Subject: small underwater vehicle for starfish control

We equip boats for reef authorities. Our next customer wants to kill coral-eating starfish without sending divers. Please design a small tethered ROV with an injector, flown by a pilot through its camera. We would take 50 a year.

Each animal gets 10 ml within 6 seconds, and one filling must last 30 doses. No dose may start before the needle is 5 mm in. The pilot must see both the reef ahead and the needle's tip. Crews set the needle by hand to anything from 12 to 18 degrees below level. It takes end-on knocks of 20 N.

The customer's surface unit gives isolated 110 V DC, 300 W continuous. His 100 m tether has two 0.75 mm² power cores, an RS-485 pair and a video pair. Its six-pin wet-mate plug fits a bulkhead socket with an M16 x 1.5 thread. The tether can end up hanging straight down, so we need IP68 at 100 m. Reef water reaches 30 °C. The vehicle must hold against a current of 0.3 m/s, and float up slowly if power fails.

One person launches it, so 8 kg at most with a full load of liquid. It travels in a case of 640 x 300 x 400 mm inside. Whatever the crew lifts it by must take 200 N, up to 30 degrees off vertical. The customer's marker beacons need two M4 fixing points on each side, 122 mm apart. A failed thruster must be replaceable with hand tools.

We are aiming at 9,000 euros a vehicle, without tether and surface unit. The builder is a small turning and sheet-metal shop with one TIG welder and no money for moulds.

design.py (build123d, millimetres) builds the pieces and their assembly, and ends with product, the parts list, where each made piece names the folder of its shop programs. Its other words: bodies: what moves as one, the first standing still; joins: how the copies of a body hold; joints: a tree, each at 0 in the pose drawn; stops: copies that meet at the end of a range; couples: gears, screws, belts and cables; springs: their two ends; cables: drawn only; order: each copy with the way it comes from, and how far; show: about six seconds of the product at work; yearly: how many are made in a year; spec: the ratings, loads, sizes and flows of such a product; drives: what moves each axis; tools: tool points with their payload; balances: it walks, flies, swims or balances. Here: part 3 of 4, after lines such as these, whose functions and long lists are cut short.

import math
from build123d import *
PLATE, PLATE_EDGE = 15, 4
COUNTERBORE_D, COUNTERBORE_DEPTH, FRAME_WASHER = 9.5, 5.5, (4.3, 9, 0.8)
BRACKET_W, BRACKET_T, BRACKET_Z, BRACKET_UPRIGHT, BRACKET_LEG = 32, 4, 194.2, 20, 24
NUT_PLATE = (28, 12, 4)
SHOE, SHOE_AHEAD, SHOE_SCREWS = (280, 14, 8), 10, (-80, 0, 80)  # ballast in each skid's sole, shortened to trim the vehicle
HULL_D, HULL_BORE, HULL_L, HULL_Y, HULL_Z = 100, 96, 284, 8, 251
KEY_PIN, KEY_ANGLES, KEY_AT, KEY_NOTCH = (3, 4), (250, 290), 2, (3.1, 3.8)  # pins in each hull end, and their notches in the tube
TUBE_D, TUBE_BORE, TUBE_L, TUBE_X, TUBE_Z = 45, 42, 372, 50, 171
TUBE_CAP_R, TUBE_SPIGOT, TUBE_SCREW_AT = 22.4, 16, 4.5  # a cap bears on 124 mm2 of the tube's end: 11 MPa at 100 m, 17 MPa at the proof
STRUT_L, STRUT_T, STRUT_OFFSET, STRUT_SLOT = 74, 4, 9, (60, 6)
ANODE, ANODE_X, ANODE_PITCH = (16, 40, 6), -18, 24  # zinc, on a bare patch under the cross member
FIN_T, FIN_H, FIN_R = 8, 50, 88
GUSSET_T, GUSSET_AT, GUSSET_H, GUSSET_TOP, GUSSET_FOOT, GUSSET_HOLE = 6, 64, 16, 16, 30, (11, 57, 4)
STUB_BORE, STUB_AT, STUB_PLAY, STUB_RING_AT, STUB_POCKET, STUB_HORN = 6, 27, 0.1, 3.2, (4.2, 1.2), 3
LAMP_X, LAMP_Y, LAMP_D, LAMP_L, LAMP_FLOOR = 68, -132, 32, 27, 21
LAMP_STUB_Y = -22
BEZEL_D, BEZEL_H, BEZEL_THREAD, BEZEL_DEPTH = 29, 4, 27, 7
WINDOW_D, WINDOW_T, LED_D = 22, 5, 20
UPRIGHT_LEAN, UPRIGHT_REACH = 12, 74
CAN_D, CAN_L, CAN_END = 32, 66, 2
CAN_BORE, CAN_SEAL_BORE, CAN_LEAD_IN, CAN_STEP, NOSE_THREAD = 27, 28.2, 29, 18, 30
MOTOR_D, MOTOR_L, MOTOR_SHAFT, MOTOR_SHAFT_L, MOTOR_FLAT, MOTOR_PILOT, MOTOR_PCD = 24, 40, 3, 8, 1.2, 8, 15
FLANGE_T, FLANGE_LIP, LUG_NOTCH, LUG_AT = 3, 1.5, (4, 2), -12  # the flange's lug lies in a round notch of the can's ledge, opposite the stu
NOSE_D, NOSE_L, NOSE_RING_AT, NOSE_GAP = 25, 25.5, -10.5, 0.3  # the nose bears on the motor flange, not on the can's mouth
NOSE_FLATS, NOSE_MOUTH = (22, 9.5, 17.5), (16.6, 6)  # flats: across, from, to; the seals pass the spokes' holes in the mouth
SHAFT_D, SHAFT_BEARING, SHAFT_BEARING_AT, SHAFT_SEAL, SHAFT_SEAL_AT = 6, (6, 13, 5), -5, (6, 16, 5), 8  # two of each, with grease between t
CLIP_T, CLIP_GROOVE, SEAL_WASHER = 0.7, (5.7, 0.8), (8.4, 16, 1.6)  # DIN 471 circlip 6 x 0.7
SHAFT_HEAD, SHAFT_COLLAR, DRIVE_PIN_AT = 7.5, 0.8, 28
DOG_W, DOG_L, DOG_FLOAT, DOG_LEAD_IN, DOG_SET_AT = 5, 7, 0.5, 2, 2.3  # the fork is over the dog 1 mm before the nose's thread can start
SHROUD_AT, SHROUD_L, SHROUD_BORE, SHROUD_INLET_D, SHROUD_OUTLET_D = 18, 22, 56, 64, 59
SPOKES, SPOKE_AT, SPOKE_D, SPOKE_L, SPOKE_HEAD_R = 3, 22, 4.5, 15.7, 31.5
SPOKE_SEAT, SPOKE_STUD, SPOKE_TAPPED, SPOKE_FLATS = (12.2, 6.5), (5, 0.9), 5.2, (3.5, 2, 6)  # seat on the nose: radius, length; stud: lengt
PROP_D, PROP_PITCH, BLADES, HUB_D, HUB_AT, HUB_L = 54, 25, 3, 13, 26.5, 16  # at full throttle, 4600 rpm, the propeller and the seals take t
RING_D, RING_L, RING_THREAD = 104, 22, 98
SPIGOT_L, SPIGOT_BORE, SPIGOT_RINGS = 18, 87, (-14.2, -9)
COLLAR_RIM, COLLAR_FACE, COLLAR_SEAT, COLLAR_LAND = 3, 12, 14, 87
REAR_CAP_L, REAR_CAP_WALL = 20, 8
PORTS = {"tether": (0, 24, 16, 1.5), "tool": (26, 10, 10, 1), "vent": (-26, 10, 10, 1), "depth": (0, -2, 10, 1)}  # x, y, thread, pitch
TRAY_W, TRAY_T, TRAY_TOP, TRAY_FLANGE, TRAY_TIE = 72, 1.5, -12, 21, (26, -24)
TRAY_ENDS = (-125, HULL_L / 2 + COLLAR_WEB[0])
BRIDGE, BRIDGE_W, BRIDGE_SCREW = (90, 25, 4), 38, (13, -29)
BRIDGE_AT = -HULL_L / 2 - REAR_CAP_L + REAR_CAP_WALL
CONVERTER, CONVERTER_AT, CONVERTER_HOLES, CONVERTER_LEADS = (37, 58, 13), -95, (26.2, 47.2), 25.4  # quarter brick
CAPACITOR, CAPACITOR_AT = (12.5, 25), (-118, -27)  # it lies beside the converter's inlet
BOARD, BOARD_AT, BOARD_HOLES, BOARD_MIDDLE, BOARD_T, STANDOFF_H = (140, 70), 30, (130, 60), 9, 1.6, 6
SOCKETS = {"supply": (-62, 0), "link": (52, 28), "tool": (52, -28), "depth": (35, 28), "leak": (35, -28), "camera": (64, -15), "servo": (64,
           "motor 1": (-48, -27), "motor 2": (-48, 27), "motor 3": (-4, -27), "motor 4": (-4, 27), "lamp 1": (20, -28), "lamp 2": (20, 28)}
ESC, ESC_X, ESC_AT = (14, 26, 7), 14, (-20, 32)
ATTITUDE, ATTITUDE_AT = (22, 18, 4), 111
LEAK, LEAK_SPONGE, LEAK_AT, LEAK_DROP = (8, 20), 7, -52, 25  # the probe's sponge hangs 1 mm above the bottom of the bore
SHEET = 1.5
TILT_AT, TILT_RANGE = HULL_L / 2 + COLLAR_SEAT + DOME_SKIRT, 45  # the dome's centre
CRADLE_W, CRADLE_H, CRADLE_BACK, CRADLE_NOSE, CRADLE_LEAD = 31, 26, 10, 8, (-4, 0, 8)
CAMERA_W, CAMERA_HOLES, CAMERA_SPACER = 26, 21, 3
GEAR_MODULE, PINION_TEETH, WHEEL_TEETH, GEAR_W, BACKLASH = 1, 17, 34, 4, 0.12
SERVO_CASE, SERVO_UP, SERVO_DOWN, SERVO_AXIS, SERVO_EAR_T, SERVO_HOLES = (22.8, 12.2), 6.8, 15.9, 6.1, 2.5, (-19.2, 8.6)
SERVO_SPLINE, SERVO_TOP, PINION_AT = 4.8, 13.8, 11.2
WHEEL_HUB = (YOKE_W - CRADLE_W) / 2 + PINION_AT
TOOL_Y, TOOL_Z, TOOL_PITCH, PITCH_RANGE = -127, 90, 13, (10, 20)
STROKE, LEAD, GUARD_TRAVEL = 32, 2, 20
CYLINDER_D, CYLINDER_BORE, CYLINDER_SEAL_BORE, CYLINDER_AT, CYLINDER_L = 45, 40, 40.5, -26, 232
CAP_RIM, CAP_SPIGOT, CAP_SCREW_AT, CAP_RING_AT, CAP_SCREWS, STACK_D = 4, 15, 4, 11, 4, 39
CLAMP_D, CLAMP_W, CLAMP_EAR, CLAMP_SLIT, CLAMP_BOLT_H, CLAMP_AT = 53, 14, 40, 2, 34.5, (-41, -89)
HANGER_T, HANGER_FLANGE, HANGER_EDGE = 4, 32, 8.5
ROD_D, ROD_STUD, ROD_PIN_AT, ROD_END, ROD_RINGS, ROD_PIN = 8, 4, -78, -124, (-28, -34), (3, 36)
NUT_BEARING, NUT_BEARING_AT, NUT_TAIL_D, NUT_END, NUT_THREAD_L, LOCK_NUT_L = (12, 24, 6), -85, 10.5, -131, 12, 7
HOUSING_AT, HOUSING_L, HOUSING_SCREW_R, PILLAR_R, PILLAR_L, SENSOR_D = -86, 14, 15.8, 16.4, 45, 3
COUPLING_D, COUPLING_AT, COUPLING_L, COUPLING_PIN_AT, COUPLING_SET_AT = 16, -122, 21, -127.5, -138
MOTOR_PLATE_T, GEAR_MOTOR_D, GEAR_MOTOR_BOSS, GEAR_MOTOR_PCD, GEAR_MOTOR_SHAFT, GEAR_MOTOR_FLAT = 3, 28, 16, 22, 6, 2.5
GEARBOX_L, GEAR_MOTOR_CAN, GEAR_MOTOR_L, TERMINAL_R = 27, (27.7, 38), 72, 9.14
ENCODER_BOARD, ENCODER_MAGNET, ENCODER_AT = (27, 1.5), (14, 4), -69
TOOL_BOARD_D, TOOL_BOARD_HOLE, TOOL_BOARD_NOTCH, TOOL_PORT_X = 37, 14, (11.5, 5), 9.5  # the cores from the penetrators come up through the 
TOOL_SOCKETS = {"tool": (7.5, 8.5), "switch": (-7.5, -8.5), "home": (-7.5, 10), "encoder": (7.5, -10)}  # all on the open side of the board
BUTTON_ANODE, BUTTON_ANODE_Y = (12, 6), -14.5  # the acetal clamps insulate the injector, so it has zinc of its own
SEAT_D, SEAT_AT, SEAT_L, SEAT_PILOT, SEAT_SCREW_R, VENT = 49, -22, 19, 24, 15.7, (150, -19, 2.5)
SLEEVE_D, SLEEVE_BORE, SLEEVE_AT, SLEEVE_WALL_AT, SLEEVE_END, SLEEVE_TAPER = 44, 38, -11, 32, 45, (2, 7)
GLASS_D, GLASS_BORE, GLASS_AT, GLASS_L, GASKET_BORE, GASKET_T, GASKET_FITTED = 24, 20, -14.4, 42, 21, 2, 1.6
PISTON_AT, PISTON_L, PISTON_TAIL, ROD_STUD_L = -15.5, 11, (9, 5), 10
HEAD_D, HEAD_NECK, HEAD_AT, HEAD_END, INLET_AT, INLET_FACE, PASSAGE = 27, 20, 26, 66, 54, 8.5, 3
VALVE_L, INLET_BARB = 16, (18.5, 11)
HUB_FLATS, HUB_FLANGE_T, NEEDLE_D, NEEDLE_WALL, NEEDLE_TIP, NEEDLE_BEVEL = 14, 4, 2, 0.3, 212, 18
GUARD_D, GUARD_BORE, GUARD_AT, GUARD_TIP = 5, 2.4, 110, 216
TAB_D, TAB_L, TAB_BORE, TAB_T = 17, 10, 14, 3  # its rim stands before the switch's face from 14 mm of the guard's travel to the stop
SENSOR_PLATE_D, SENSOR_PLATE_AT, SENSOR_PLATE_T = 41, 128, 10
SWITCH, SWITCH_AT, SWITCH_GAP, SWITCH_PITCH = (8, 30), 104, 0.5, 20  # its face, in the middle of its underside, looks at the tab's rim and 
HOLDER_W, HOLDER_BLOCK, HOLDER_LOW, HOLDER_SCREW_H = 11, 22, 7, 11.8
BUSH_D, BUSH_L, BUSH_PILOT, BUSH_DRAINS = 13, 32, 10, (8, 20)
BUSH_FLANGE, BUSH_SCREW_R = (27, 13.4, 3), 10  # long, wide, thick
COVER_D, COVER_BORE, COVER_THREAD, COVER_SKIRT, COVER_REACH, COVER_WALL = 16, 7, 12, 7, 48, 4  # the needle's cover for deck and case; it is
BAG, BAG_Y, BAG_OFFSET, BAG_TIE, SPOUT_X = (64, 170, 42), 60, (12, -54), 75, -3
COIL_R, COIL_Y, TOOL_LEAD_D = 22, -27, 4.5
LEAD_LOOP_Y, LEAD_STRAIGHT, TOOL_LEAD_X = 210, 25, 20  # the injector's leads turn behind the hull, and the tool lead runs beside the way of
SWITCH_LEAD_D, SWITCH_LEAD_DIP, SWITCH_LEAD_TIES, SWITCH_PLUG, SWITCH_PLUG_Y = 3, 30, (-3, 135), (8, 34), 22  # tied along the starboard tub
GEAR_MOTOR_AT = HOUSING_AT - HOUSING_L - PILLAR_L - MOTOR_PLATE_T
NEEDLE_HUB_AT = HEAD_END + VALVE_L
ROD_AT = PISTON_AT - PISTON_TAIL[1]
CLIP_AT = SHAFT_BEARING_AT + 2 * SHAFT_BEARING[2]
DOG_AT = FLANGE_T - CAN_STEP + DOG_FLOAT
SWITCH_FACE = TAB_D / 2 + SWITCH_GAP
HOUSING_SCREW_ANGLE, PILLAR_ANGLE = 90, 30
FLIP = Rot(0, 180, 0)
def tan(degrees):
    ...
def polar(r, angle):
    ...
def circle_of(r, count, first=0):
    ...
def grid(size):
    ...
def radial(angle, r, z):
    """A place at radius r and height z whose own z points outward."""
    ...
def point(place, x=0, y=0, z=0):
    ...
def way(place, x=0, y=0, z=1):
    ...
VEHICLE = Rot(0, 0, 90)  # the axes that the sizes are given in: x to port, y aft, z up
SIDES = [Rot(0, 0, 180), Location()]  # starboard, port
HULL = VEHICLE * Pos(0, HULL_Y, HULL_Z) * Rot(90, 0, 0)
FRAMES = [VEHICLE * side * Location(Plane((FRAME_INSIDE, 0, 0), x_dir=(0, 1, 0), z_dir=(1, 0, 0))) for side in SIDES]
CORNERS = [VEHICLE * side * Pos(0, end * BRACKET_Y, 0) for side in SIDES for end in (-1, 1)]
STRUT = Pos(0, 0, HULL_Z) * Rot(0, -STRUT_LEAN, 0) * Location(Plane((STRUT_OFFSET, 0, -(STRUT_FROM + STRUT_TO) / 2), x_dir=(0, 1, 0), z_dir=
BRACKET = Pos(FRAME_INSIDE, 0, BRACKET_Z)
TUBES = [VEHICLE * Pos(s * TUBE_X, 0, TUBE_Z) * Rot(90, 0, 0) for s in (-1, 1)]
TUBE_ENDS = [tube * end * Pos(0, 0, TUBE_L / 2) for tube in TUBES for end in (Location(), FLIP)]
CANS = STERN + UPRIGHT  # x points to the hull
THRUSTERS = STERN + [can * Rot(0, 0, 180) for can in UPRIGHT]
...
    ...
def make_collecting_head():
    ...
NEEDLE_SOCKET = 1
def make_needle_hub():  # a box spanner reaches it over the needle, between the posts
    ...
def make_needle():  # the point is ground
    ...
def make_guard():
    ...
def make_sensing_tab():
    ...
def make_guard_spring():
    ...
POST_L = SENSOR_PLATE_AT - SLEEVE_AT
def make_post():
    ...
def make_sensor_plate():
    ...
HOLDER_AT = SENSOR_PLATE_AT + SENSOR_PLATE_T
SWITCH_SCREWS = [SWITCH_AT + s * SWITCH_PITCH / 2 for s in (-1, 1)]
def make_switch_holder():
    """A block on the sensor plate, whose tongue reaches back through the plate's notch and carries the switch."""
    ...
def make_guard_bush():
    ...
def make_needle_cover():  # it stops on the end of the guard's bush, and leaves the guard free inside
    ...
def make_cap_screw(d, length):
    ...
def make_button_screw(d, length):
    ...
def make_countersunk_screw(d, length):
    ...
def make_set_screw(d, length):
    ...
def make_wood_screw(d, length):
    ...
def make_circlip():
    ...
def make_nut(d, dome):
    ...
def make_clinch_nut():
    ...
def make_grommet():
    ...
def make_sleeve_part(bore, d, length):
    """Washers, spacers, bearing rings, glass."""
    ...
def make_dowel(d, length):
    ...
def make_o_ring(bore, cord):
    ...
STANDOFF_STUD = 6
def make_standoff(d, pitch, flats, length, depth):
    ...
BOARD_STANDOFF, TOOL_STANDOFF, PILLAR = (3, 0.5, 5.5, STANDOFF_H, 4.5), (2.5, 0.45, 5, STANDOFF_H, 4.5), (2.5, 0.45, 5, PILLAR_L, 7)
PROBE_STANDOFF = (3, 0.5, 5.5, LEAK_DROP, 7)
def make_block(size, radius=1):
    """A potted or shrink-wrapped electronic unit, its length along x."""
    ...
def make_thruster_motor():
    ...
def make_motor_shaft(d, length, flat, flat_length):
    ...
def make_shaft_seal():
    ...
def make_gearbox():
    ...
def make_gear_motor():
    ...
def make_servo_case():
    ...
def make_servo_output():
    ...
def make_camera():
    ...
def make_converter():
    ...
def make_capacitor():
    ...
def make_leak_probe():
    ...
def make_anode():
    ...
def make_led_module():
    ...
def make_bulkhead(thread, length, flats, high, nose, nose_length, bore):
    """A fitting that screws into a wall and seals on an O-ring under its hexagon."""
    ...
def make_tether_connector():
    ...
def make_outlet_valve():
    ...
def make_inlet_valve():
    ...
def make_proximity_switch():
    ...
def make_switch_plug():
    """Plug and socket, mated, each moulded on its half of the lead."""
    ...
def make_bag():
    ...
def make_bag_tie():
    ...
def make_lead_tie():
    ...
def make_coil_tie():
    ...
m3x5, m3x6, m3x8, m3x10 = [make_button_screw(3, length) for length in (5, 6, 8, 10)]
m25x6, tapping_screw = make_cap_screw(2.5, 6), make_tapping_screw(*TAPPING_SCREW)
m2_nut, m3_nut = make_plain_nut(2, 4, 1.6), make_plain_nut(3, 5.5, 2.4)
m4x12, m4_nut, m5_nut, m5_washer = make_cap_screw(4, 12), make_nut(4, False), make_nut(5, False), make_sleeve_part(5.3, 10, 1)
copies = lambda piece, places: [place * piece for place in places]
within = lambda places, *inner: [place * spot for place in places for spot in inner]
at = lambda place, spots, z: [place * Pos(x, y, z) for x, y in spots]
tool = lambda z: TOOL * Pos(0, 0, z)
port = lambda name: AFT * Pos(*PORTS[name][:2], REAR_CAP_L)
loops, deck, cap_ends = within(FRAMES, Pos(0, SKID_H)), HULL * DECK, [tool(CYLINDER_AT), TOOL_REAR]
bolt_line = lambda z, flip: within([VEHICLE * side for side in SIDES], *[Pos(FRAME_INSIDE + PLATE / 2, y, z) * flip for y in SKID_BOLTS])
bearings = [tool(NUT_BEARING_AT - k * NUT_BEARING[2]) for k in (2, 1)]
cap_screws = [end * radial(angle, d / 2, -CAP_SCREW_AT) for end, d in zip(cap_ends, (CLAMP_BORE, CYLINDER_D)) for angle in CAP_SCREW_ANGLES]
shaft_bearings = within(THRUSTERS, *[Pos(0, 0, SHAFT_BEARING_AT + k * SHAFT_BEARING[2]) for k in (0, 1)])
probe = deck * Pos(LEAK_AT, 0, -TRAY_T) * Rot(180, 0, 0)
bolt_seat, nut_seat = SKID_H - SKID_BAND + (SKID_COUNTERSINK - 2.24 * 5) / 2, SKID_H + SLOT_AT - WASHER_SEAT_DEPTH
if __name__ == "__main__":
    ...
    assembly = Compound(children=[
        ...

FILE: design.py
        *copies(make_strut(), within(CORNERS, STRUT)),  # Strut
        *copies(make_lower_tube(), TUBES),  # Lower tube
        CROSS * make_cross_member(),  # Cross member-1
        *copies(make_fin_gusset(), [HULL * Pos(0, 0, s * GUSSET_AT - GUSSET_T / 2) for s in (1, -1)]),  # Fin gusset
        VEHICLE * Location(Plane((-FIN_T / 2, HULL_Y, HULL_Z + HULL_D / 2), x_dir=(0, 1, 0), z_dir=(1, 0, 0))) * make_fin(),  # Fin-1
        *copies(make_tube_cap(), TUBE_ENDS),  # Tube cap
        *copies(make_o_ring(39.5, 1.5), within(TUBE_ENDS, Pos(0, 0, TUBE_RING_AT))),  # Tube ring
        *copies(m3x6, within(TUBE_ENDS, radial(270, TUBE_D / 2, -TUBE_SCREW_AT))),  # Tube screw
        *copies(make_led_module(), within(LAMPS, Pos(0, 0, -LAMP_FLOOR))),  # LED module
        *copies(make_sleeve_part(0, WINDOW_D, WINDOW_T), within(LAMPS, Pos(0, 0, -BEZEL_DEPTH - WINDOW_T))),  # Lamp window
        *copies(make_o_ring(WINDOW_D, 2), within(LAMPS, Pos(0, 0, -9))),  # Lamp ring
        *copies(make_lamp_bezel(), LAMPS),  # Lamp bezel
        *copies(make_thruster_motor(), within(THRUSTERS, Pos(0, 0, -CAN_STEP))),  # Thruster motor
        *copies(make_motor_shaft(MOTOR_SHAFT, MOTOR_SHAFT_L, MOTOR_FLAT, 5), within(THRUSTERS, Pos(0, 0, -CAN_STEP))),  # Thruster rotor
        *copies(make_motor_flange(), within(CANS, Pos(0, 0, -CAN_STEP))),  # Motor flange
        *copies(m25x6, within(THRUSTERS, *[Pos(x, y, FLANGE_T - CAN_STEP) for x, y in circle_of(MOTOR_PCD / 2, 2, 90)])),  # Flange screw
        *copies(make_drive_dog(), within(THRUSTERS, Pos(0, 0, DOG_AT))),  # Drive dog
        *copies(make_propeller_shaft(), THRUSTERS),  # Propeller shaft
        *copies(make_set_screw(3, 3), within(THRUSTERS, radial(0, MOTOR_FLAT + 3, DOG_AT + DOG_SET_AT))),  # Shaft set screw
        *copies(make_thruster_nose(), THRUSTERS),  # Thruster nose
        *copies(make_sleeve_part(8.6, *SHAFT_BEARING[1:]), shaft_bearings),  # Shaft bearing outer
        *copies(make_sleeve_part(SHAFT_D, 8.2, SHAFT_BEARING[2]), shaft_bearings),  # Shaft bearing inner
        *copies(make_circlip(), within(THRUSTERS, Pos(0, 0, CLIP_AT))),  # Shaft circlip
        *copies(make_sleeve_part(*SEAL_WASHER), within(THRUSTERS, Pos(0, 0, SHAFT_SEAL_AT - SEAL_WASHER[2]))),  # Seal washer
        *copies(make_shaft_seal(), within(THRUSTERS, *[Pos(0, 0, SHAFT_SEAL_AT + k * SHAFT_SEAL[2]) for k in (0, 1)])),  # Shaft seal
        *copies(make_o_ring(25.5, 1.5), within(THRUSTERS, Pos(0, 0, NOSE_RING_AT))),  # Nose ring
        *copies(make_shroud(), within(THRUSTERS, Pos(0, 0, SHROUD_AT))),  # Shroud
        *copies(make_spoke(), within(THRUSTERS, *SPOKE_SEATS)),  # Spoke
        *copies(make_countersunk_screw(3, 8), within(THRUSTERS, *[radial(angle, SPOKE_HEAD_R, SPOKE_AT) for angle in SPOKE_ANGLES])),  # Spoke screw

        *copies(make_dowel(2, 10), within(THRUSTERS, radial(0, -5, DRIVE_PIN_AT))),  # Drive pin
        *copies(make_right_propeller(), within(THRUSTERS[0::2], Pos(0, 0, HUB_AT))),  # Right propeller
        *copies(make_left_propeller(), within(THRUSTERS[1::2], Pos(0, 0, HUB_AT))),  # Left propeller
        *copies(make_nut(4, True), within(THRUSTERS, Pos(0, 0, HUB_AT + HUB_L))),  # Propeller nut
        AFT * make_rear_cap(),  # Rear cap-1
        BOW * make_front_collar(),  # Front collar-1
        *copies(make_o_ring(93, 2.5), within([AFT, BOW], *[Pos(0, 0, z) for z in SPIGOT_RINGS])),  # Hull ring
        *copies(make_dowel(*KEY_PIN), within([AFT, BOW], *KEY_PINS)),  # Key pin
        port("tether") * make_tether_connector(),  # Tether connector-1
        port("tool") * make_bulkhead(10, 12, 14, 6, 11, 9, TOOL_LEAD_D),  # Hull penetrator-1
        port("vent") * make_bulkhead(10, 9, 14, 5, 9, 3, 0),  # Vent plug-1
        port("depth") * make_bulkhead(10, 12, 14, 6, 10, 2, 0),  # Depth sensor-1
        HULL * make_tray(),  # Tray-1
        HULL * BRIDGE_CORNER * make_heat_bridge(),  # Heat bridge-1
        *copies(m3x8, at(HULL, BRIDGE_SCREWS, BRIDGE_AT + BRIDGE[2])),  # Tray screw
        *copies(make_clinch_nut(), within(at(HULL, TRAY_TIES, TRAY_ENDS[1] - TRAY_T), FLIP)),  # Tie nut
        *copies(m3x8, at(HULL, TRAY_TIES, YOKE_AT)),  # Tie screw
        deck * Pos(CONVERTER_AT, 0) * make_converter(),  # Converter-1
        *copies(m3x10, within(at(deck, CONVERTER_SCREWS, -TRAY_T - BRIDGE[2]), FLIP)),  # Converter screw
        deck * Pos(*CAPACITOR_AT, CAPACITOR[0] / 2) * Rot(0, 90, 0) * make_capacitor(),  # Input capacitor-1
        *copies(make_block(ESC), ESCS),  # Speed controller
        deck * Pos(ATTITUDE_AT, 0) * make_block(ATTITUDE),  # Attitude sensor-1
        probe * make_standoff(*PROBE_STANDOFF),  # Probe standoff-1
        deck * Pos(LEAK_AT, 0) * m3_nut,  # Probe nut-1
        probe * Pos(0, 0, LEAK_DROP) * make_leak_probe(),  # Leak probe-1
        probe * Pos(0, 0, LEAK_DROP + BOARD_T) * m3x6,  # Probe screw-1
        *copies(make_standoff(*BOARD_STANDOFF), at(deck, BOARD_SCREWS, 0)),  # Board standoff
        *copies(m3_nut, within(at(deck, BOARD_SCREWS, -TRAY_T), FLIP)),  # Standoff nut
        MAIN_BOARD * make_main_board(),  # Main board-1
        *copies(m3x5, at(MAIN_BOARD, BOARD_MOUNTS, BOARD_T)),  # Board screw
        HULL * Pos(0, 0, YOKE_AT) * make_camera_yoke(),  # Camera yoke-1
        *copies(m3x6, at(HULL, YOKE_SCREWS, YOKE_AT + SHEET)),  # Yoke screw
        SERVO * make_servo_case(),  # Servo case-1
        SERVO * make_servo_output(),  # Servo output-1
        *copies(tapping_screw, at(SERVO, [(x, 0) for x in SERVO_HOLES], SERVO_EAR_T)),  # Servo screw
        SERVO * Pos(0, 0, PINION_AT) * Rot(0, 0, 90) * make_tilt_pinion(),  # Tilt pinion-1
        SERVO * Pos(0, 0, PINION_AT + GEAR_W) * make_cap_screw(2, 5),  # Pinion screw-1
        HULL * Pos(0, 0, TILT_AT) * make_camera_cradle(),  # Camera cradle-1
        CAMERA * make_camera(),  # Camera-1
        *copies(make_sleeve_part(2.2, 4, CAMERA_SPACER), at(CAMERA, grid((CAMERA_HOLES, CAMERA_HOLES)), -CAMERA_SPACER)),  # Camera spacer
        *copies(make_cap_screw(2, 8), at(CAMERA, grid((CAMERA_HOLES, CAMERA_HOLES)), BOARD_T)),  # Camera screw
        *copies(m2_nut, within(at(CAMERA, grid((CAMERA_HOLES, CAMERA_HOLES)), -CAMERA_SPACER - SHEET), FLIP * Rot(0, 0, 90))),  # Camera nut
        CAMERA * Pos(*CRADLE_LEAD[:2], -CAMERA_SPACER) * make_grommet(),  # Grommet-1
        TILT * Pos(0, 0, CRADLE_W / 2 + WHEEL_HUB) * make_tilt_wheel(),  # Tilt wheel-1
        *copies(tapping_screw, at(TILT, [(x, 0) for x in WHEEL_PAIR], CRADLE_W / 2 + SERVO_EAR_T)),  # Wheel screw
        TILT * FLIP * Pos(0, 0, CRADLE_W / 2) * make_tilt_pivot(),  # Tilt pivot-1
        TILT * FLIP * Pos(0, 0, CRADLE_W / 2 + 4.5) * m3x10,  # Pivot screw-1
        TILT * Pos(0, 0, SHEET - CRADLE_W / 2) * m3_nut,  # Pivot nut-1
        BOW * Pos(0, 0, COLLAR_FACE + 1) * make_o_ring(COLLAR_LAND, 2.5),  # Dome seal-1
        BOW * Pos(0, 0, COLLAR_SEAT) * make_dome(),  # Dome-1
        BOW * Pos(0, 0, RING_AT) * make_dome_ring(),  # Dome ring-1
        CROSS * Pos(ANODE_X, 0) * make_anode(),  # Anode-1
        *copies(make_countersunk_screw(4, 12), within(at(CROSS, ANODE_SCREWS, -ANODE[2]), FLIP)),  # Anode screw
        HANGER * make_hanger(),  # Hanger-1
        *copies(make_button_screw(4, 10), within(at(CROSS, HANGER_SCREWS, -HANGER_T), FLIP)),  # Hanger screw
        *copies(make_injector_clamp(), [tool(z) for z in CLAMP_AT]),  # Injector clamp
        *copies(make_cap_screw(5, 55), within(PITCH_BOLTS, FLIP * Pos(0, 0, CLAMP_EAR / 2 + 1))),  # Clamp bolt
        *copies(m5_washer, within(PITCH_BOLTS, FLIP * Pos(0, 0, CLAMP_EAR / 2)) + within(PITCH_BOLTS, Pos(0, 0, CLAMP_EAR / 2 + HANGER_T))),  # Clamp washer
        *copies(m5_nut, within(PITCH_BOLTS, Pos(0, 0, CLAMP_EAR / 2 + HANGER_T + 1))),  # Clamp nut
        tool(CYLINDER_AT - CYLINDER_L / 2) * make_injector_cylinder(),  # Injector cylinder-1
        tool(CYLINDER_AT) * make_injector_front_cap(),  # Injector front cap-1
        TOOL_REAR * make_injector_rear_cap(),  # Injector rear cap-1
        *copies(make_o_ring(37, 2), within(cap_ends, Pos(0, 0, -CAP_RING_AT))),  # Cap ring
        *copies(m3x8, cap_screws),  # Cap screw
        *copies(make_bulkhead(8, 10, 12, 5, 9, 7, TOOL_LEAD_D), at(TOOL_REAR, TOOL_PORTS[:1], CAP_RIM)),  # Tool penetrator
        *copies(make_bulkhead(8, 10, 12, 5, 9, 7, 3), at(TOOL_REAR, TOOL_PORTS[1:], CAP_RIM)),  # Switch penetrator
        TOOL_REAR * Pos(0, BUTTON_ANODE_Y, CAP_RIM) * make_sleeve_part(3.4, *BUTTON_ANODE),  # Button anode-1
        TOOL_REAR * Pos(0, BUTTON_ANODE_Y, CAP_RIM + BUTTON_ANODE[1]) * m3x10,  # Button anode screw-1
        *copies(make_standoff(*TOOL_STANDOFF), at(TOOL_BOARD, TOOL_BOARD_HOLES, -STANDOFF_H)),  # Injector standoff
        TOOL_BOARD * make_injector_board(),  # Injector board-1
        *copies(make_cap_screw(2.5, 5), at(TOOL_BOARD, TOOL_BOARD_HOLES, BOARD_T)),  # Injector board screw
        *copies(make_o_ring(7.5, 1.5), [tool(z) for z in ROD_RINGS]),  # Rod ring
        tool(HOUSING_AT) * make_bearing_seat(),  # Bearing seat-1
        *copies(make_cap_screw(3, 20), within(at(TOOL, circle_of(HOUSING_SCREW_R, 3, HOUSING_SCREW_ANGLE), HOUSING_AT - HOUSING_L), FLIP)),  # Housing screw
        *copies(make_sleeve_part(16.3, *NUT_BEARING[1:]), bearings),  # Nut bearing outer
        *copies(make_sleeve_part(NUT_BEARING[0], 15.8, NUT_BEARING[2]), bearings),  # Nut bearing inner
        tool(NUT_BEARING_AT) * make_drive_nut(),  # Drive nut-1
        bearings[0] * Pos(0, 0, -LOCK_NUT_L) * make_lock_nut(),  # Lock nut-1
        tool(ROD_AT) * make_rod(),  # Rod-1
        TOOL * radial(0, -ROD_PIN[1] / 2, ROD_PIN_AT) * make_dowel(*ROD_PIN),  # Rod pin-1
        TOOL * Pos(HOUSING_SCREW_R, 0, ROD_PIN_AT - 2.3) * FLIP * make_sleeve_part(0, SENSOR_D, 22),  # Home sensor-1
        tool(COUPLING_AT) * make_coupling(),  # Coupling-1
        TOOL * radial(0, -COUPLING_D / 2, COUPLING_PIN_AT) * make_dowel(2.5, COUPLING_D),  # Coupling pin-1
        TOOL * radial(0, GEAR_MOTOR_FLAT + 5, COUPLING_SET_AT) * make_set_screw(4, 5),  # Coupling set screw-1
        *copies(make_standoff(*PILLAR), within(at(TOOL, circle_of(PILLAR_R, 3, PILLAR_ANGLE), HOUSING_AT - HOUSING_L), FLIP)),  # Pillar
        tool(GEAR_MOTOR_AT) * make_motor_plate(),  # Motor plate-1
        *copies(make_cap_screw(2.5, 8), within(at(TOOL, circle_of(PILLAR_R, 3, PILLAR_ANGLE), GEAR_MOTOR_AT), FLIP)),  # Pillar screw
        tool(GEAR_MOTOR_AT) * make_gearbox(),  # Gearbox-1
        tool(GEAR_MOTOR_AT) * Rot(0, 0, 90) * make_gear_motor(),  # Gear motor-1
        tool(GEAR_MOTOR_AT) * make_motor_shaft(GEAR_MOTOR_SHAFT, 16, GEAR_MOTOR_FLAT, 12),  # Gear motor shaft-1
        *copies(m3x6, at(TOOL, GEAR_MOTOR_SCREWS, GEAR_MOTOR_AT + MOTOR_PLATE_T)),  # Gear motor screw
        tool(SEAT_AT) * make_syringe_seat(),  # Syringe seat-1
        *copies(make_cap_screw(3, 16), at(TOOL, circle_of(SEAT_SCREW_R, 4), SLEEVE_AT)),  # Seat screw
        *copies(make_gasket(), [tool(z - GASKET_T / 2) for z in (GLASS_AT - GASKET_FITTED / 2, GLASS_AT + GLASS_L + GASKET_FITTED / 2)]),  # Gasket
        tool(PISTON_AT) * make_piston(),  # Piston-1
        tool(PISTON_AT + PISTON_RING_AT) * make_o_ring(16.5, 2),  # Piston ring-1
        tool(GLASS_AT) * make_sleeve_part(GLASS_BORE, GLASS_D, GLASS_L),  # Barrel-1
        tool(HEAD_AT) * make_collecting_head(),  # Collecting head-1
        tool(SLEEVE_AT) * make_sleeve(),  # Sleeve-1
        TOOL * radial(0, INLET_FACE, INLET_AT) * make_inlet_valve(),  # Inlet valve-1
        tool(HEAD_END) * make_outlet_valve(),  # Outlet valve-1
        tool(NEEDLE_HUB_AT) * make_needle_hub(),  # Needle hub-1
        tool(NEEDLE_HUB_AT + NEEDLE_SOCKET) * Rot(0, 0, -90) * make_needle(),  # Needle-1
        tool(NEEDLE_HUB_AT + HUB_FLANGE_T) * make_guard_spring(),  # Guard spring-1
        tool(GUARD_AT) * make_guard(),  # Guard-1
        tool(SENSOR_PLATE_AT - TAB_T) * make_sensing_tab(),  # Sensing tab-1
        *copies(make_post(), at(TOOL, POSTS, SLEEVE_AT)),  # Post
        tool(SENSOR_PLATE_AT) * make_sensor_plate(),  # Sensor plate-1
        *copies(make_countersunk_screw(3, 16), at(TOOL, POSTS, SENSOR_PLATE_AT + SENSOR_PLATE_T)),  # Post screw
        tool(HOLDER_AT) * make_switch_holder(),  # Switch holder-1
        TOOL * Pos(0, HOLDER_SCREW_H, HOLDER_AT + HOLDER_BLOCK) * make_countersunk_screw(3, 30),  # Holder screw-1
        TOOL * Pos(0, SWITCH_FACE, SWITCH_AT) * make_proximity_switch(),  # Proximity switch-1
        *copies(make_countersunk_screw(3, 8), [TOOL * radial(90, SENSOR_PLATE_D / 2, z) for z in SWITCH_SCREWS]),  # Switch screw
        tool(HOLDER_AT) * Rot(0, 0, 90) * make_guard_bush(),  # Guard bush-1
        *copies(m3x10, at(TOOL, circle_of(BUSH_SCREW_R, 2), HOLDER_AT + BUSH_FLANGE[2])),  # Bush screw
        tool(HOLDER_AT + BUSH_L) * make_needle_cover(),  # Needle cover-1
        BAG_PLACE * make_bag(),  # Bag-1
        *copies(make_bag_tie(), [BAG_PLACE * Pos(0, s * BAG_TIE) for s in (-1, 1)]),  # Bag tie
        COIL * Rot(0, 0, 180) * Pos(COIL_R, 0) * make_coil_tie(),  # Coil tie-1
        SWITCH_LEAD * Pos(0, SWITCH_PLUG_Y, -(TUBE_D + SWITCH_PLUG[0]) / 2) * Rot(-90, 0, 0) * make_switch_plug(),  # Switch plug-1
        *copies(make_lead_tie(), [SWITCH_LEAD * Pos(0, y) for y in SWITCH_LEAD_TIES]),  # Lead tie
        *copies(make_frame_bracket(), within(CORNERS, BRACKET)),  # Frame bracket
        *copies(make_nut_plate(), within(CORNERS, STRUT * Pos(0, 0, -NUT_PLATE[2]))),  # Nut plate
        *copies(m4x12, within(CORNERS, *[STRUT * Pos(x, 0, STRUT_T + BRACKET_T) for x in BRACKET_PAIR])),  # Strut screw
        *copies(make_loop(), loops),  # Loop
        *copies(make_skid(), FRAMES),  # Skid
        *copies(make_shoe(), [frame * SOLE.location * side for frame, side in zip(FRAMES, SIDES[::-1])]),  # Shoe
        *copies(make_wood_screw(3, 25), within(FRAMES, *[SOLE.location * Pos(x, 0, -0.2) for x in SHOE_SCREWS])),  # Shoe screw
        *copies(make_countersunk_screw(5, 65), bolt_line(bolt_seat, FLIP)),  # Skid bolt
        *copies(m5_washer, bolt_line(nut_seat, Location())),  # Skid washer
        *copies(m5_nut, bolt_line(nut_seat + 1, Rot(0, 0, 90))),  # Skid nut
        *copies(make_sleeve_part(*FRAME_WASHER), within(loops, *[Pos(x, y, PLATE - COUNTERBORE_DEPTH) for x, y in LOOP_BRACKET_HOLES + LOOP_SPARE_HOLES])),  # Frame washer
        *copies(make_cap_screw(4, 20), within(loops, *[Pos(x, y, PLATE - COUNTERBORE_DEPTH + FRAME_WASHER[2]) for x, y in LOOP_BRACKET_HOLES])),  # Frame screw
        *copies(m4_nut, within(loops, *[Pos(x, y, -BRACKET_T) * FLIP for x, y in LOOP_BRACKET_HOLES])),  # Frame nut
        *copies(make_cap_screw(4, 10), within(loops, *[Pos(x, y, PLATE - COUNTERBORE_DEPTH + FRAME_WASHER[2]) for x, y in LOOP_SPARE_HOLES])),  # Blanking screw
    ])


# ---- Threads, in each piece's own coordinates
def male(d, pitch, start, end, x=0, y=0):
    return {"male": True, "d": d, "pitch": pitch, "from": [x, y, start], "to": [x, y, end]}


def female(d, pitch, start, end, x=0, y=0):
    return {**male(d, pitch, start, end, x, y), "male": False}


THREADS = {
    "Thruster can": [female(NOSE_THREAD, 1, 0, -5)],
    "Thruster nose": [male(NOSE_THREAD, 1, -6, -1.6), *[{**female(3, 0.5, 0, 0), "from": [*polar(SPOKE_SEAT[0], angle), SPOKE_AT], "to": [*polar(NOSE_MOUTH[0] / 2, angle), SPOKE_AT]} for angle in SPOKE_ANGLES]],
    "Spoke": [male(3, 0.5, -SPOKE_STUD[0], -SPOKE_STUD[1]), female(3, 0.5, SPOKE_L, SPOKE_L - SPOKE_TAPPED)],
    "Lamp housing": [female(BEZEL_THREAD, 1, 0, -5.5)],
    "Lamp bezel": [male(BEZEL_THREAD, 1, -BEZEL_DEPTH, -1.6)],
    "Propeller shaft": [male(4, 0.7, SHAFT_END, SHAFT_SHOULDER + 1.3)],
    "Front collar": [male(RING_THREAD, 1.5, COLLAR_FACE, COLLAR_RIM + 2.5)],
    "Dome ring": [female(RING_THREAD, 1.5, 0, 8.5)],
    "Drive nut": [female(ROD_D, LEAD, NUT_FLANGE, NUT_FLANGE - NUT_THREAD_L), male(NUT_BEARING[0], 1, -2 * NUT_BEARING[2] - LOCK_NUT_L - 1, -2 * NUT_BEARING[2])],
    "Lock nut": [female(NUT_BEARING[0], 1, LOCK_NUT_L, 0)],
    "Rod": [male(ROD_STUD, 0.7, ROD_STUD_L, 1.3), male(ROD_D, LEAD, ROD_END - ROD_AT, ROD_THREAD_AT - ROD_AT)],
    "Piston": [female(ROD_STUD, 0.7, -PISTON_TAIL[1], ROD_STUD_L + 0.7 - PISTON_TAIL[1])],
    "Syringe seat": [female(SLEEVE_D, 1, SEAT_L, SLEEVE_AT - SEAT_AT + 2), *[female(3, 0.5, SLEEVE_AT - SEAT_AT, 0, x, y) for x, y in POSTS]],
    "Sleeve": [male(SLEEVE_D, 1, SLEEVE_GAP, 9)],
    "Needle hub": [male(6, 1, -6, -1.6)],
    "Guard bush": [male(COVER_THREAD, 1, BUSH_L, BUSH_L - 6.5)],
    "Needle cover": [female(COVER_THREAD, 1, -COVER_SKIRT, -1.5)],
    "Post": [male(3, 0.5, -8, -1.3), female(3, 0.5, POST_L, POST_L - 7)],
}

# ---- Pieces
ALUMINIUM, SHEET_ALUMINIUM, STAINLESS, ACETAL = "aluminium 6061-T6", "aluminium 5052-H32", "stainless steel 316", "acetal (POM)"
YELLOW, BLACK, BLACK_PLASTIC, BRIGHT, STEEL = "#dcd955 paint", "black anodised", "black plastic", "aluminium", "stainless steel"
MADE = [
    ("PP", "#dfe3e8 plastic", ["Loop", "Skid"]),
    (ALUMINIUM, YELLOW, ["Hull tube", "Hull boss", "Stern stub", "Upright stub", "Thruster can", "Lamp stub", "Lamp stem", "Lamp housing", "Strut", "Lower tube", "Cross member", "Fin gusset", "Fin"]),
    (ALUMINIUM, BLACK, ["Rear cap", "Front collar", "Dome ring", "Injector cylinder", "Injector front cap", "Injector rear cap"]),
    (ALUMINIUM, BRIGHT, ["Motor flange", "Drive dog", "Heat bridge", "Thruster nose", "Shroud", "Lamp bezel", "Bearing seat", "Coupling", "Motor plate"]),
    (SHEET_ALUMINIUM, BRIGHT, ["Tray", "Camera yoke", "Camera cradle"]),
    (SHEET_ALUMINIUM, "grey anodised", ["Frame bracket"]),
    (SHEET_ALUMINIUM, BLACK, ["Hanger"]),
    (STAINLESS, STEEL, ["Shoe", "Nut plate", "Propeller shaft", "Spoke", "Lock nut", "Rod", "Collecting head", "Needle hub", "Needle", "Guard", "Sensing tab", "Post"]),
    (ACETAL, BLACK_PLASTIC, ["Tube cap", "Tilt wheel", "Tilt pinion", "Tilt pivot", "Injector clamp", "Syringe seat", "Piston", "Sensor plate", "Switch holder", "Guard bush"]),
    (ACETAL, "red plastic", ["Needle cover"]),
    ("acrylic", "clear", ["Dome", "Sleeve"]),
    ("PA12", "grey plastic", ["Right propeller", "Left propeller"]),
    ("phosphor bronze", "bronze", ["Drive nut"]),
    ("stainless steel 304", STEEL, ["Guard spring"]),
    ("rubber EPDM", "black rubber", ["Gasket"]),
    ("FR4", "green plastic", ["Main board", "Injector board"]),
]
STAINLESS_HARDWARE = {
    "ISO7380 M3x5": ["Board screw"], "ISO7380 M3x6": ["Tube screw", "Probe screw", "Yoke screw", "Gear motor screw"], "ISO7380 M3x8": ["Cap screw", "Tie screw", "Tray screw"],
    "ISO7380 M3x10": ["Pivot screw", "Converter screw", "Button anode screw", "Bush screw"], "ISO7380 M4x10": ["Hanger screw"],
    "ISO4762 M2x5": ["Pinion screw"], "ISO4762 M2x8": ["Camera screw"], "TAPPING 2x6": ["Servo screw", "Wheel screw"], "WOOD 3x25": ["Shoe screw"],
    "ISO4762 M2.5x5": ["Injector board screw"], "ISO4762 M2.5x6": ["Flange screw"], "ISO4762 M2.5x8": ["Pillar screw"], "ISO4762 M3x16": ["Seat screw"], "ISO4762 M3x20": ["Housing screw"],
    "ISO4762 M4x10": ["Blanking screw"], "ISO4762 M4x12": ["Strut screw"], "ISO4762 M4x20": ["Frame screw"], "ISO4762 M5x55": ["Clamp bolt"],
    "ISO10642 M3x8": ["Switch screw", "Spoke screw"], "ISO10642 M3x16": ["Post screw"], "ISO10642 M3x30": ["Holder screw"], "ISO10642 M4x12": ["Anode screw"],
    "ISO10642 M5x65": ["Skid bolt"], "ISO4026 M3x3": ["Shaft set screw"], "ISO4026 M4x5": ["Coupling set screw"], "ISO4026 M4x6": ["Stub screw"],
    "ISO4032 M2": ["Camera nut"], "ISO4032 M3": ["Pivot nut", "Standoff nut", "Probe nut"], "CLINCH M3": ["Tie nut"],
    "ISO10511 M4": ["Frame nut"], "ISO7040 M5": ["Skid nut", "Clamp nut"], "DIN1587 M4": ["Propeller nut"],
    "ISO7089 M4": ["Frame washer"], "ISO7089 M5": ["Clamp washer", "Skid washer"], "ISO7089 M8": ["Seal washer"],
    "ISO2338 2x10": ["Drive pin"], "ISO2338 2.5x16": ["Coupling pin"], "ISO2338 3x4": ["Key pin"],
}
BEARINGS = {"Shaft bearing": "BEARING 686", "Nut bearing": "BEARING 6901"}  # all on the dry side of their seals
O_RINGS = {"Stub ring": "11.5x1.5", "Tube ring": "39.5x1.5", "Lamp ring": "22x2", "Nose ring": "25.5x1.5", "Hull ring": "93x2.5", "Dome seal": "87x2.5", "Cap ring": "37x2", "Rod ring": "7.5x1.5", "Piston ring": "16.5x2"}


def unit(name, material, finish, grams, *threads):
    return {"bought": name, "material": material, "finish": finish, "grams": grams, **({"threads": list(threads)} if threads else {})}


def standoff(d, pitch, flats, length, depth, grams, material="brass", finish="brass"):
    return unit(f"male-female hexagon standoff M{d} x {length} + {STANDOFF_STUD}, {flats} across flats, {material}", material, finish, grams, male(d, pitch, -1.5 * pitch, -STANDOFF_STUD), female(d, pitch, length, length - depth))


THRUSTER_MOTOR = "brushless inrunner motor 24 x 40 mm, 24 V, 5500 rpm, 0.06 N m, 50 W"
GEAR_MOTOR = "planetary gear motor 28 mm, 27:1, 12 V, 220 rpm, 0.2 N m, with two-channel Hall encoder, 7 pulses a turn"
SERVO_UNIT = "hobby servo micro 13 g, metal gears, 0.18 N m"
UNITS = {
    "Thruster motor": unit(THRUSTER_MOTOR, "aluminium and steel", "dark grey paint", 84, *[female(2.5, 0.45, 0, -4, x, y) for x, y in circle_of(MOTOR_PCD / 2, 2, 90)]),
    "Thruster rotor": unit(THRUSTER_MOTOR, "steel C45", "steel", 1),
    "Shaft seal": unit("rotary pressure shaft seal 6 x 16 x 5, FKM, stainless spring, 15 bar", "rubber FKM", "black rubber", 1.4),
    "Shaft circlip": {**unit("shaft circlip DIN 471 6 x 0.7, groove 5.7 x 0.8", "spring steel", "blackened spring steel", 0.14), "flexible": True},
    "Rod pin": {"bought": "ISO2338 3x36", "material": "steel C45", "finish": "steel"},  # magnetic, for the home sensor
    "Gear motor": unit(GEAR_MOTOR, "zinc steel", "grey zinc steel", 90),
    "Gearbox": unit(GEAR_MOTOR, "steel and zinc", "steel", 70.2, *[female(3, 0.5, 0, -5, x, y) for x, y in GEAR_MOTOR_SCREWS]),
    "Gear motor shaft": unit(GEAR_MOTOR, "steel C45", "steel", 5.3),
    "Servo case": unit(SERVO_UNIT, "pa6, glass-filled", BLACK_PLASTIC, 12.7),
    "Servo output": unit(SERVO_UNIT, "brass", "brass", 0.7, female(2, 0.4, SERVO_TOP, SERVO_TOP - 4.3)),
    "Camera": unit("colour board camera 26 x 26 with M12 lens, 12 V, 1 W", "FR4 and plastic", BLACK_PLASTIC, 14),
    "Grommet": unit("rubber grommet for an 8 mm hole, 8 x 5, 1.5 mm panel", "rubber", "black rubber", 0.5),
    "Camera spacer": unit("round spacer M2 x 3, bore 2.2, outside 4, nylon", "pa66", "white plastic", 0.03),
    "LED module": unit("LED module 20 mm with reflector and current regulator, 12 V, 3 W", "aluminium", "chrome", 4),
    "Lamp window": unit("borosilicate sight glass 22 x 5", "glass", "clear", 4.2),
    "Barrel": unit("precision-bore glass tube 24 x 20 x 42", "glass", "clear", 13),
    "Converter": unit("isolated DC-DC converter 110 V (43 to 160 V) to 24 V, 300 W, quarter brick, baseplate-cooled", "aluminium, potted", "dark grey paint", 70, *[female(3, 0.5, 0, 6, x, y) for y, x in grid(CONVERTER_HOLES)]),
    "Input capacitor": unit("electrolytic capacitor 68 uF 200 V, 105 C, 12.5 x 25, with wire leads", "aluminium", "dark blue plastic", 4.5),
    "Speed controller": unit("reversing brushless speed controller 24 V, 5 A, with programmable current limit and stall cut-out", "FR4 and aluminium", "blue plastic", 8),
    "Attitude sensor": unit("inertial and compass sensor module, I2C, 5 V", "FR4", "blue plastic", 3),
    "Leak probe": unit("leak sensor probe with sponge tip", "FR4", "blue plastic", 1),
    "Home sensor": unit("inductive proximity sensor 3 x 22 mm, flush, 1 mm range, 12 V, NPN open collector", "stainless steel 304", STEEL, 1),
    "Proximity switch": unit("potted underwater inductive proximity switch 8 x 8 x 30, side-sensing, flush, 2 mm range, 12 V, NPN open collector", "stainless steel 316 and epoxy", BLACK_PLASTIC, 8,
                             *[{**female(3, 0.5, 0, 0), "from": [0, SWITCH[0], z - SWITCH_AT], "to": [0, SWITCH[0] - 5.5, z - SWITCH_AT]} for z in SWITCH_SCREWS]),

    "Switch plug": unit("moulded in-line underwater connector pair, 3 pins, keyed, for 3 mm cable", "rubber CR", "black rubber", 3),
    "Anode": unit("zinc bar anode 40 x 16 x 6, two countersunk holes", "zinc", "grey zinc", 24.5),
    "Button anode": unit("zinc button anode 12 x 6, 3.4 hole", "zinc", "grey zinc", 4.5),
    "Tether connector": unit("wet-mate bulkhead connector M16 x 1.5, 6 pins, keyed, 300 V 5 A, with face seal", ALUMINIUM, BLACK, 18, male(16, 1.5, 0, -12)),
    "Hull penetrator": unit("cable penetrator M10 x 1 for 4.5 mm cable, with face seal", ALUMINIUM, BLACK, 6, male(10, 1, 0, -12)),
    "Vent plug": unit("relief valve M10 x 1, opens outward at 0.2 bar, with vacuum test port and face seal", ALUMINIUM, BLACK, 5, male(10, 1, 0, -9)),
    "Depth sensor": unit("pressure sensor 30 bar, M10 x 1, I2C, with face seal", ALUMINIUM, BLACK, 7, male(10, 1, 0, -12)),
    "Tool penetrator": unit("cable penetrator M8 x 1 for 4.5 mm cable, with face seal", ALUMINIUM, BLACK, 3, male(8, 1, 0, -10)),
    "Switch penetrator": unit("cable penetrator M8 x 1 for 3 mm cable, with face seal", ALUMINIUM, BLACK, 3.5, male(8, 1, 0, -10)),
    "Inlet valve": unit("miniature check valve M5 with swivel elbow for 4 mm hose, 0.1 bar, with face seal", STAINLESS, STEEL, 8, male(5, 0.8, 0, -4)),
    "Outlet valve": unit("miniature check valve M6 male-female, 0.5 bar, with face seals", STAINLESS, STEEL, 11, male(6, 1, 0, -5.5), female(6, 1, VALVE_L, VALVE_L - 7)),
    "Bag": unit("liquid bag 0.4 l with spout", "TPU", "white plastic", 28),
    "Bag tie": {**unit("releasable nylon tie 4.8 wide, 250 long", "pa66", "white plastic", 1.5), "flexible": True},
    "Lead tie": {**unit("nylon tie 3.6 wide, 200 long", "pa66", "white plastic", 0.8), "flexible": True},
    "Coil tie": {**unit("releasable nylon tie 2.5 wide, 100 long", "pa66", "white plastic", 0.2), "flexible": True},
    "Board standoff": standoff(*BOARD_STANDOFF, 1.41),
    "Injector standoff": standoff(*TOOL_STANDOFF, 1.15),
    "Pillar": standoff(*PILLAR, 8.2),
    "Probe standoff": standoff(*PROBE_STANDOFF, 0.7, "pa66", "white plastic"),
}
PIECES = {
    **{name: {"folder": name.lower().replace(" ", "_"), "material": material, "finish": finish, **({"threads": THREADS[name]} if name in THREADS else {})} for material, finish, names in MADE for name in names},
    **{name: {"bought": size, "material": STAINLESS, "finish": STEEL} for size, names in STAINLESS_HARDWARE.items() for name in names},
    **{f"{name} {ring}": {"bought": size, "material": "bearing steel 100Cr6", "finish": "steel"} for name, size in BEARINGS.items() for ring in ("outer", "inner")},
    **{name: {"bought": f"ORING {size}", "material": "rubber NBR"} for name, size in O_RINGS.items()},
    **UNITS,
}


# ---- What moves, and what is joined
def xyz(vector):
    return [round(value, 4) for value in Vector(vector)]


def named(*pieces):
    """Names of copies: a piece's name for its first copy, or (name, count) for all of them."""
    return [f"{piece[0]}-{k + 1}" if isinstance(piece, tuple) else f"{piece}-1" for piece in pieces for k in range(piece[1] if isinstance(piece, tuple) else 1)]


def nth(piece, k, each=1):
    """The copies of a piece that belong to unit k."""
    return [f"{piece}-{(k - 1) * each + i + 1}" for i in range(each)]


def joint(name, kind, on, place, **more):
    return {"name": name, "type": kind, "on": on, "moves": name, "at": xyz(place.position), "axis": xyz(way(place)), **more}


FOUR, TWO = (1, 2, 3, 4), (1, 2)
PROPELLERS = dict(zip(FOUR, ["Right propeller-1", "Left propeller-1", "Right propeller-2", "Left propeller-2"]))
THRUSTER_NAMES = dict(zip(FOUR, ["starboard stern propeller", "port stern propeller", "starboard upright propeller", "port upright propeller"]))
STUB_NAMES = named(("Stern stub", 2), ("Upright stub", 2), ("Lamp stub", 2))
OVERTRAVEL = 0.5  # from each end of the dose to the piston's stop

BODIES = {
    "frame": named("Hull tube"),
    **{THRUSTER_NAMES[k]: [PROPELLERS[k], *[f"{piece}-{k}" for piece in ("Thruster rotor", "Drive dog", "Propeller shaft", "Shaft set screw", "Shaft circlip", "Drive pin", "Propeller nut")],
                           *nth("Shaft bearing inner", k, 2)] for k in FOUR},
    "camera tilt": named("Camera cradle", "Camera", ("Camera spacer", 4), ("Camera screw", 4), "Tilt wheel", ("Wheel screw", 2), "Tilt pivot", "Pivot screw",
                         ("Camera nut", 4), "Pivot nut", "Grommet"),
    "tilt pinion": named("Servo output", "Tilt pinion", "Pinion screw"),
    "injector pitch": named("Injector cylinder", ("Injector clamp", 2), ("Clamp bolt", 2), ("Clamp washer", 4), ("Clamp nut", 2), "Injector front cap", "Injector rear cap", ("Cap ring", 2), ("Cap screw", 8),
                            "Tool penetrator", "Switch penetrator", ("Injector standoff", 2), "Injector board", ("Injector board screw", 2), ("Rod ring", 2), "Bearing seat", ("Housing screw", 3),
                            ("Nut bearing outer", 2), "Home sensor", ("Pillar", 3), "Motor plate", ("Pillar screw", 3), "Gearbox", "Gear motor", ("Gear motor screw", 4), "Syringe seat", ("Seat screw", 4), ("Gasket", 2),
                            "Barrel", "Collecting head", "Sleeve", "Inlet valve", "Outlet valve", "Needle hub", "Needle", "Guard spring", ("Post", 4), "Sensor plate", ("Post screw", 4), "Guard bush", ("Bush screw", 2),
                            "Switch holder", "Holder screw", "Proximity switch", ("Switch screw", 2), "Button anode", "Button anode screw", "Needle cover"),
    "drive nut": named("Drive nut", "Lock nut", ("Nut bearing inner", 2), "Coupling", "Coupling pin", "Coupling set screw", "Gear motor shaft"),
    "piston": named("Rod", "Rod pin", "Piston", "Piston ring"),
    "guard": named("Guard", "Sensing tab"),
}
JOINTS = [
    *[joint(THRUSTER_NAMES[k], "hinge", "frame", place) for k, place in zip(FOUR, THRUSTERS)],
    joint("camera tilt", "hinge", "frame", TILT, range=[-TILT_RANGE, TILT_RANGE]),
    joint("tilt pinion", "hinge", "frame", SERVO),
    joint("injector pitch", "hinge", "frame", PITCH_BOLTS[0], range=[pitch - TOOL_PITCH for pitch in PITCH_RANGE], holds_by=["Injector clamp-2", "Hanger-1"]),
    joint("drive nut", "hinge", "injector pitch", TOOL * Pos(0, 0, NUT_BEARING_AT) * FLIP, range=[-OVERTRAVEL * 360 / LEAD, (STROKE + OVERTRAVEL) * 360 / LEAD]),
    joint("piston", "slide", "injector pitch", TOOL * Pos(0, 0, PISTON_AT), range=[-OVERTRAVEL, STROKE + OVERTRAVEL]),
    joint("guard", "slide", "injector pitch", TOOL * Pos(0, 0, GUARD_TIP) * FLIP, range=[0, GUARD_TRAVEL]),
]
WELDS = [
    *[(boss, "Hull tube-1") for boss in named(("Hull boss", len(BOSSES)))], *zip(STUB_NAMES, named(("Thruster can", 4))),
    *[pair for k in TWO for pair in ((f"Lamp stem-{k}", f"Lamp stub-{k}"), (f"Lamp housing-{k}", f"Lamp stem-{k}"), ("Cross member-1", f"Lower tube-{k}"),
                                     (f"Fin gusset-{k}", "Hull tube-1"), ("Fin-1", f"Fin gusset-{k}"))],
    *[(strut, other) for k in TWO for strut in nth("Strut", k, 2) for other in ("Hull tube-1", f"Lower tube-{k}")],
    ("Fin-1", "Hull tube-1"),
]
JOINS = [
    *[[*pair, "weld"] for pair in WELDS],  # TIG fillets, all from outside, with a copper plug in each can and boss
    *[[copy, f"Thruster nose-{k}", "press"] for k in FOUR for piece in ("Shaft bearing outer", "Shaft seal") for copy in nth(piece, k, 2)],  # the bearings with retaining compound
    *[[pin, end, "press"] for k, end in zip(TWO, named("Rear cap", "Front collar")) for pin in nth("Key pin", k, 2)],
    *[[*named(a, b), "press"] for a, b in (("Rod pin", "Rod"), ("Coupling pin", "Coupling"), ("Tilt pinion", "Servo output"))],
    *[[f"LED module-{k}", f"Lamp housing-{k}", "glue"] for k in TWO],
    *[[copy, "Tray-1", "glue"] for copy in named(("Speed controller", 4), "Attitude sensor")],  # peelable thermal tape
    ["Input capacitor-1", "Tray-1", "glue"],  # bedded in neutral silicone
    *[[f"Tie nut-{k}", "Tray-1", "press"] for k in TWO],
    ["Home sensor-1", "Bearing seat-1", "glue"],  # set 0.3 behind the cross pin, with the piston on its rear stop
    ["Needle-1", "Needle hub-1", "solder"], ["Sensing tab-1", "Guard-1", "solder"],  # silver-brazed by torch
    *[[f"Injector clamp-{k}", "Injector cylinder-1", "clamp"] for k in TWO],
    *[[f"Bag tie-{k}", other, "tie"] for k in TWO for other in ("Lower tube-2", "Bag-1")],
    *[[f"Lead tie-{k}", "Lower tube-1", "tie"] for k in TWO],
]


# ---- Cables
def lead(d, finish, *runs, bend=3.2):
    """A cable through the corners of its runs, each a body's name and points; it bends on a radius of so many diameters."""
    corners = [(body, Vector(spot)) for body, *spots in runs for spot in spots]
    heads = [(b - a).normalized() for (_, a), (_, b) in zip(corners, corners[1:])]
    through = [(*corners[0], heads[0])]
    for (body, corner), before, after in zip(corners[1:], heads, heads[1:]):
        back = bend * d * tan(before.get_angle(after) / 2)
        through += [(body, corner - before * back, before), (body, corner + after * back, after)]
    through.append((*corners[-1], heads[-1]))
    apart = [spot for spot, last in zip(through, [None, *through]) if not last or (spot[1] - last[1]).length > 0.2]
    return {"d": d, "finish": finish, "through": [[body, xyz(spot), xyz(head)] for body, spot, head in apart]}


def run(body, place, *spots):
    return (body, *[point(place, *spot) for spot in spots])


def inboard(*spots):
    """Points in the hull: forward, to port, and above the tray."""
    return run("frame", HULL * DECK, *spots)


def socket(name, rise, aside=0, ahead=0):
    """Two points that lead down into a socket of the main board."""
    x, y = SOCKETS[name]
    return (BOARD_AT + x + ahead, y + aside, rise), (BOARD_AT + x + ahead, y + aside, STANDOFF_H + BOARD_T)


def fitting(name, aside=0, above=0):
    """The inner end of a fitting in the rear cap."""
    x, y = PORTS[name][:2]
    return -HULL_L / 2 - REAR_CAP_L + 12, aside - x, y + above - TRAY_TOP


RED, DARK, GREY = "red plastic", "black rubber", "light grey plastic"
UNDER_TRAY, ESC_SIDE, CONVERTER_TOP, SERVICE_LOOP = -TRAY_T - ESC[2] / 2, ESC_X + ESC[0] / 2, CONVERTER[2], -135
PROBE_PAD = -TRAY_T - LEAK_DROP - BOARD_T / 2
BOW_LOOP = 30  # 140 mm of spare lead for camera and servo: they are plugged in through the open hull, with the collar laid beside it


def motor_core(k, finish, phase):
    """From behind the motor through its stub to the plugs at its speed controller, with a loop under the tray that lets the tray slide out."""
    side, esc_end, gap = (-1) ** k, ESC_AT[k > 2] - ESC[1] / 2, (MOTOR_D + CAN_BORE) / 4
    turn, y, apart = CAN_END - CAN_L + 1.4, 1.15 * phase * (side if k < 3 else -side), 0.85 * phase
    can = run("frame", CANS[k - 1], (gap - 8.4, y, -CAN_STEP - MOTOR_L), (gap - 8.4, y, turn), (gap, y, turn), (gap, y, -STUB_AT))
    at, (out, back, low) = point(CANS[k - 1], z=-STUB_AT).X + HULL_Y, (30, 14, -15) if k < 3 else (24, 8, -22)
    across, up = polar(37, -UPRIGHT_LEAN)
    entry = [(at, side * 38.4, -TRAY_TOP), (at, side * 38.4, -8)] if k < 3 else [(at, side * across, up - TRAY_TOP), (at, side * 35, -9)]
    loop = [(at - 18, side * out, low), (SERVICE_LOOP, side * out, low), (SERVICE_LOOP, side * back, low), (esc_end - 26, side * back, low)]
    spots = [(x - apart, y + side * apart, z + apart) for x, y, z in [*entry, *loop]]
    return lead(1.1, finish, can, inboard(*spots, *[(x, side * (ESC_X + 3 * phase), UNDER_TRAY) for x in (esc_end - 10, esc_end)]))


def servo_core(finish, apart):
    """From the servo, in a service loop over the main board, to its socket."""
    case = run("frame", SERVO, *[(x, 0, 3 - SERVO_DOWN + apart) for x in (SERVO_AXIS, SERVO_AXIS + 3.3)])
    return lead(1, finish, case, inboard((115, 3 + apart, 21.4), (100, 7 + apart, 30), (BOW_LOOP - apart, 7 + apart, 30), (BOW_LOOP - apart, SOCKETS["servo"][1] - apart, 30), *socket("servo", 30, -apart)))


def controller_lead(k):
    over, down = socket(f"motor {k}", 25)
    x, side = over[0], (-1) ** k
    return lead(2.5, RED, inboard(down, over, (x, side * 37, 25), (x, side * 37, UNDER_TRAY), (x, side * ESC_SIDE, UNDER_TRAY)))


def capacitor_core(finish, side):
    """From the input capacitor to an inlet pin of the converter."""
    (x, y), low, pin, top = CAPACITOR_AT, CAPACITOR[0] / 2, CONVERTER_AT - CONVERTER_LEADS, CONVERTER_TOP + 0.6
    behind = x - 8 - 1.5 * side
    return lead(1.1, finish, inboard((x, y + 2.5 * side, low), (behind - 3, y + 2.5 * side, low), (behind - 3, -12, top), (behind - 3, 3 * side, top), (pin - 1.1, 3 * side, top)))


def lamp_core(k, finish, apart):
    """From the lamp through stem and stub, and in a service loop over the tray to its socket."""
    at, side, cross = HULL_Y - LAMP_STUB_Y, (-1) ** k, LAMP_Y - LAMP_STUB_Y
    pad = run("frame", Pos(0, 0, 3 * apart) * LAMPS[k - 1], (0, 0, -LAMP_FLOOR), (0, 0, -LAMP_L))
    stem = run("frame", Pos(0, 0, apart) * LAMPS[k - 1], (0, 0, -2 * LAMP_L), (0, 0, cross))
    loop = [(at + apart, 38.5, -TRAY_TOP), (at + 2 * apart, 38, 31), (at - 24, 32, 41), (-90, 24, 46), (-90, 10, 46), (10, 10, 46), (32, 12, 22)]
    return lead(1.1, finish, pad, stem, inboard(*[(x, side * y, z + apart) for x, y, z in loop], *socket(f"lamp {k}", 22 + apart, ahead=math.copysign(1.25, apart))))


def gear_motor_core(finish, side):
    """From the injector board to a terminal, with a loop beside the motor that lets the rear cap come off."""
    board, terminal, y = TOOL_BOARD_TOP, GEAR_MOTOR_AT - GEAR_MOTOR_L + 1, side * TERMINAL_R
    return lead(1.3, finish, run("injector pitch", TOOL, (0, y, board), (0, y, board + 5), (-6, side * 16, board + 5), (-6, side * 16, terminal + 32),
                                 (-14, side * 9.5, terminal + 32), (-14, side * 9.5, terminal), (-1.2, y, terminal)))


def lane(angle, rise):
    """A point between the gear motor and the cylinder's wall, so far above the injector board."""
    return *polar(17.2, angle), TOOL_BOARD_TOP + rise


def tool_socket(name, rise):
    """Two points that lead down into a socket of the injector board."""
    return [(*TOOL_SOCKETS[name], TOOL_BOARD_TOP + z) for z in (rise, 0)]


def tail(name, side):
    """The three cores of a lead, from its penetrator through a notch of the injector board and over into their socket."""
    x, notch = side * TOOL_PORT_X, side * (TOOL_BOARD_NOTCH[0] + 2.5)
    start, face = CYLINDER_AT - CYLINDER_L + PENETRATOR_END, CYLINDER_AT - CYLINDER_L + CAP_SPIGOT
    return lead(1.6, DARK, run("injector pitch", TOOL, (x, 0, start), (x, 0, face - 2), (notch, 0, TOOL_BOARD_TOP - 1), (notch, 0, TOOL_BOARD_TOP + 12.5), *tool_socket(name, 12.5)))


def encoder_lead():
    rise = GEAR_MOTOR_AT + ENCODER_AT - 0.8 - TOOL_BOARD_TOP
    return lead(1.6, GREY, run("injector pitch", TOOL, (10, 0, TOOL_BOARD_TOP + rise), lane(326, rise), lane(326, 58), lane(290, 58), lane(290, 18), *tool_socket("encoder", 9)))


def switch_lead():
    """From the switch above the needle guard, through its plug and its ties along the starboard tube, and into the injector's rear cap."""
    y, tied, plugged, (first, last) = SWITCH_FACE + SWITCH[0] / 2, -(TUBE_D + SWITCH_LEAD_D) / 2, -(TUBE_D + SWITCH_PLUG[0]) / 2, SWITCH_LEAD_TIES
    return lead(SWITCH_LEAD_D, "yellow plastic",
                run("injector pitch", TOOL, (0, y, SWITCH_AT - SWITCH[1] / 2), (0, y, 82), (13, 3, 68), (22, -11, 54), (22, -11, 10), (25, -13, -20), (25, -16, -48), (12, -27, -64), (-14, -27, -64), (-40, -4, -62)),
                run("frame", SWITCH_LEAD, (0, first - 28, tied - 3), (0, first - 8, tied), (0, first + 6, tied), (0, SWITCH_PLUG_Y - 4, plugged), (0, SWITCH_PLUG_Y + SWITCH_PLUG[1] + 4, plugged),
                    (0, last - 20, tied), (0, last + 10, tied)),
                run("frame", VEHICLE, (-60, 178, 139), (-14, LEAD_LOOP_Y, 154)), run("injector pitch", TOOL_REAR, (*TOOL_PORTS[1], LEAD_STRAIGHT), (*TOOL_PORTS[1], -PENETRATOR_END)))


def home_lead():
    return lead(2, DARK, run("injector pitch", TOOL, (HOUSING_SCREW_R, 0, ROD_PIN_AT - 24.3), (HOUSING_SCREW_R, 0, GEAR_MOTOR_AT - 8), lane(0, 55), lane(0, 20), lane(46, 20), lane(46, 58), lane(92, 58),
                             lane(92, 20), *tool_socket("home", 9)))


COIL_TURNS = 3
COIL_CORNERS = [(COIL_R * x, COIL_R * y, TOOL_LEAD_D * (COIL_TURNS / 2 - turn - (k + 0.5) / 4)) for turn in range(COIL_TURNS) for k, (x, y) in enumerate(((1, -1), (-1, -1), (-1, 1), (1, 1)))]
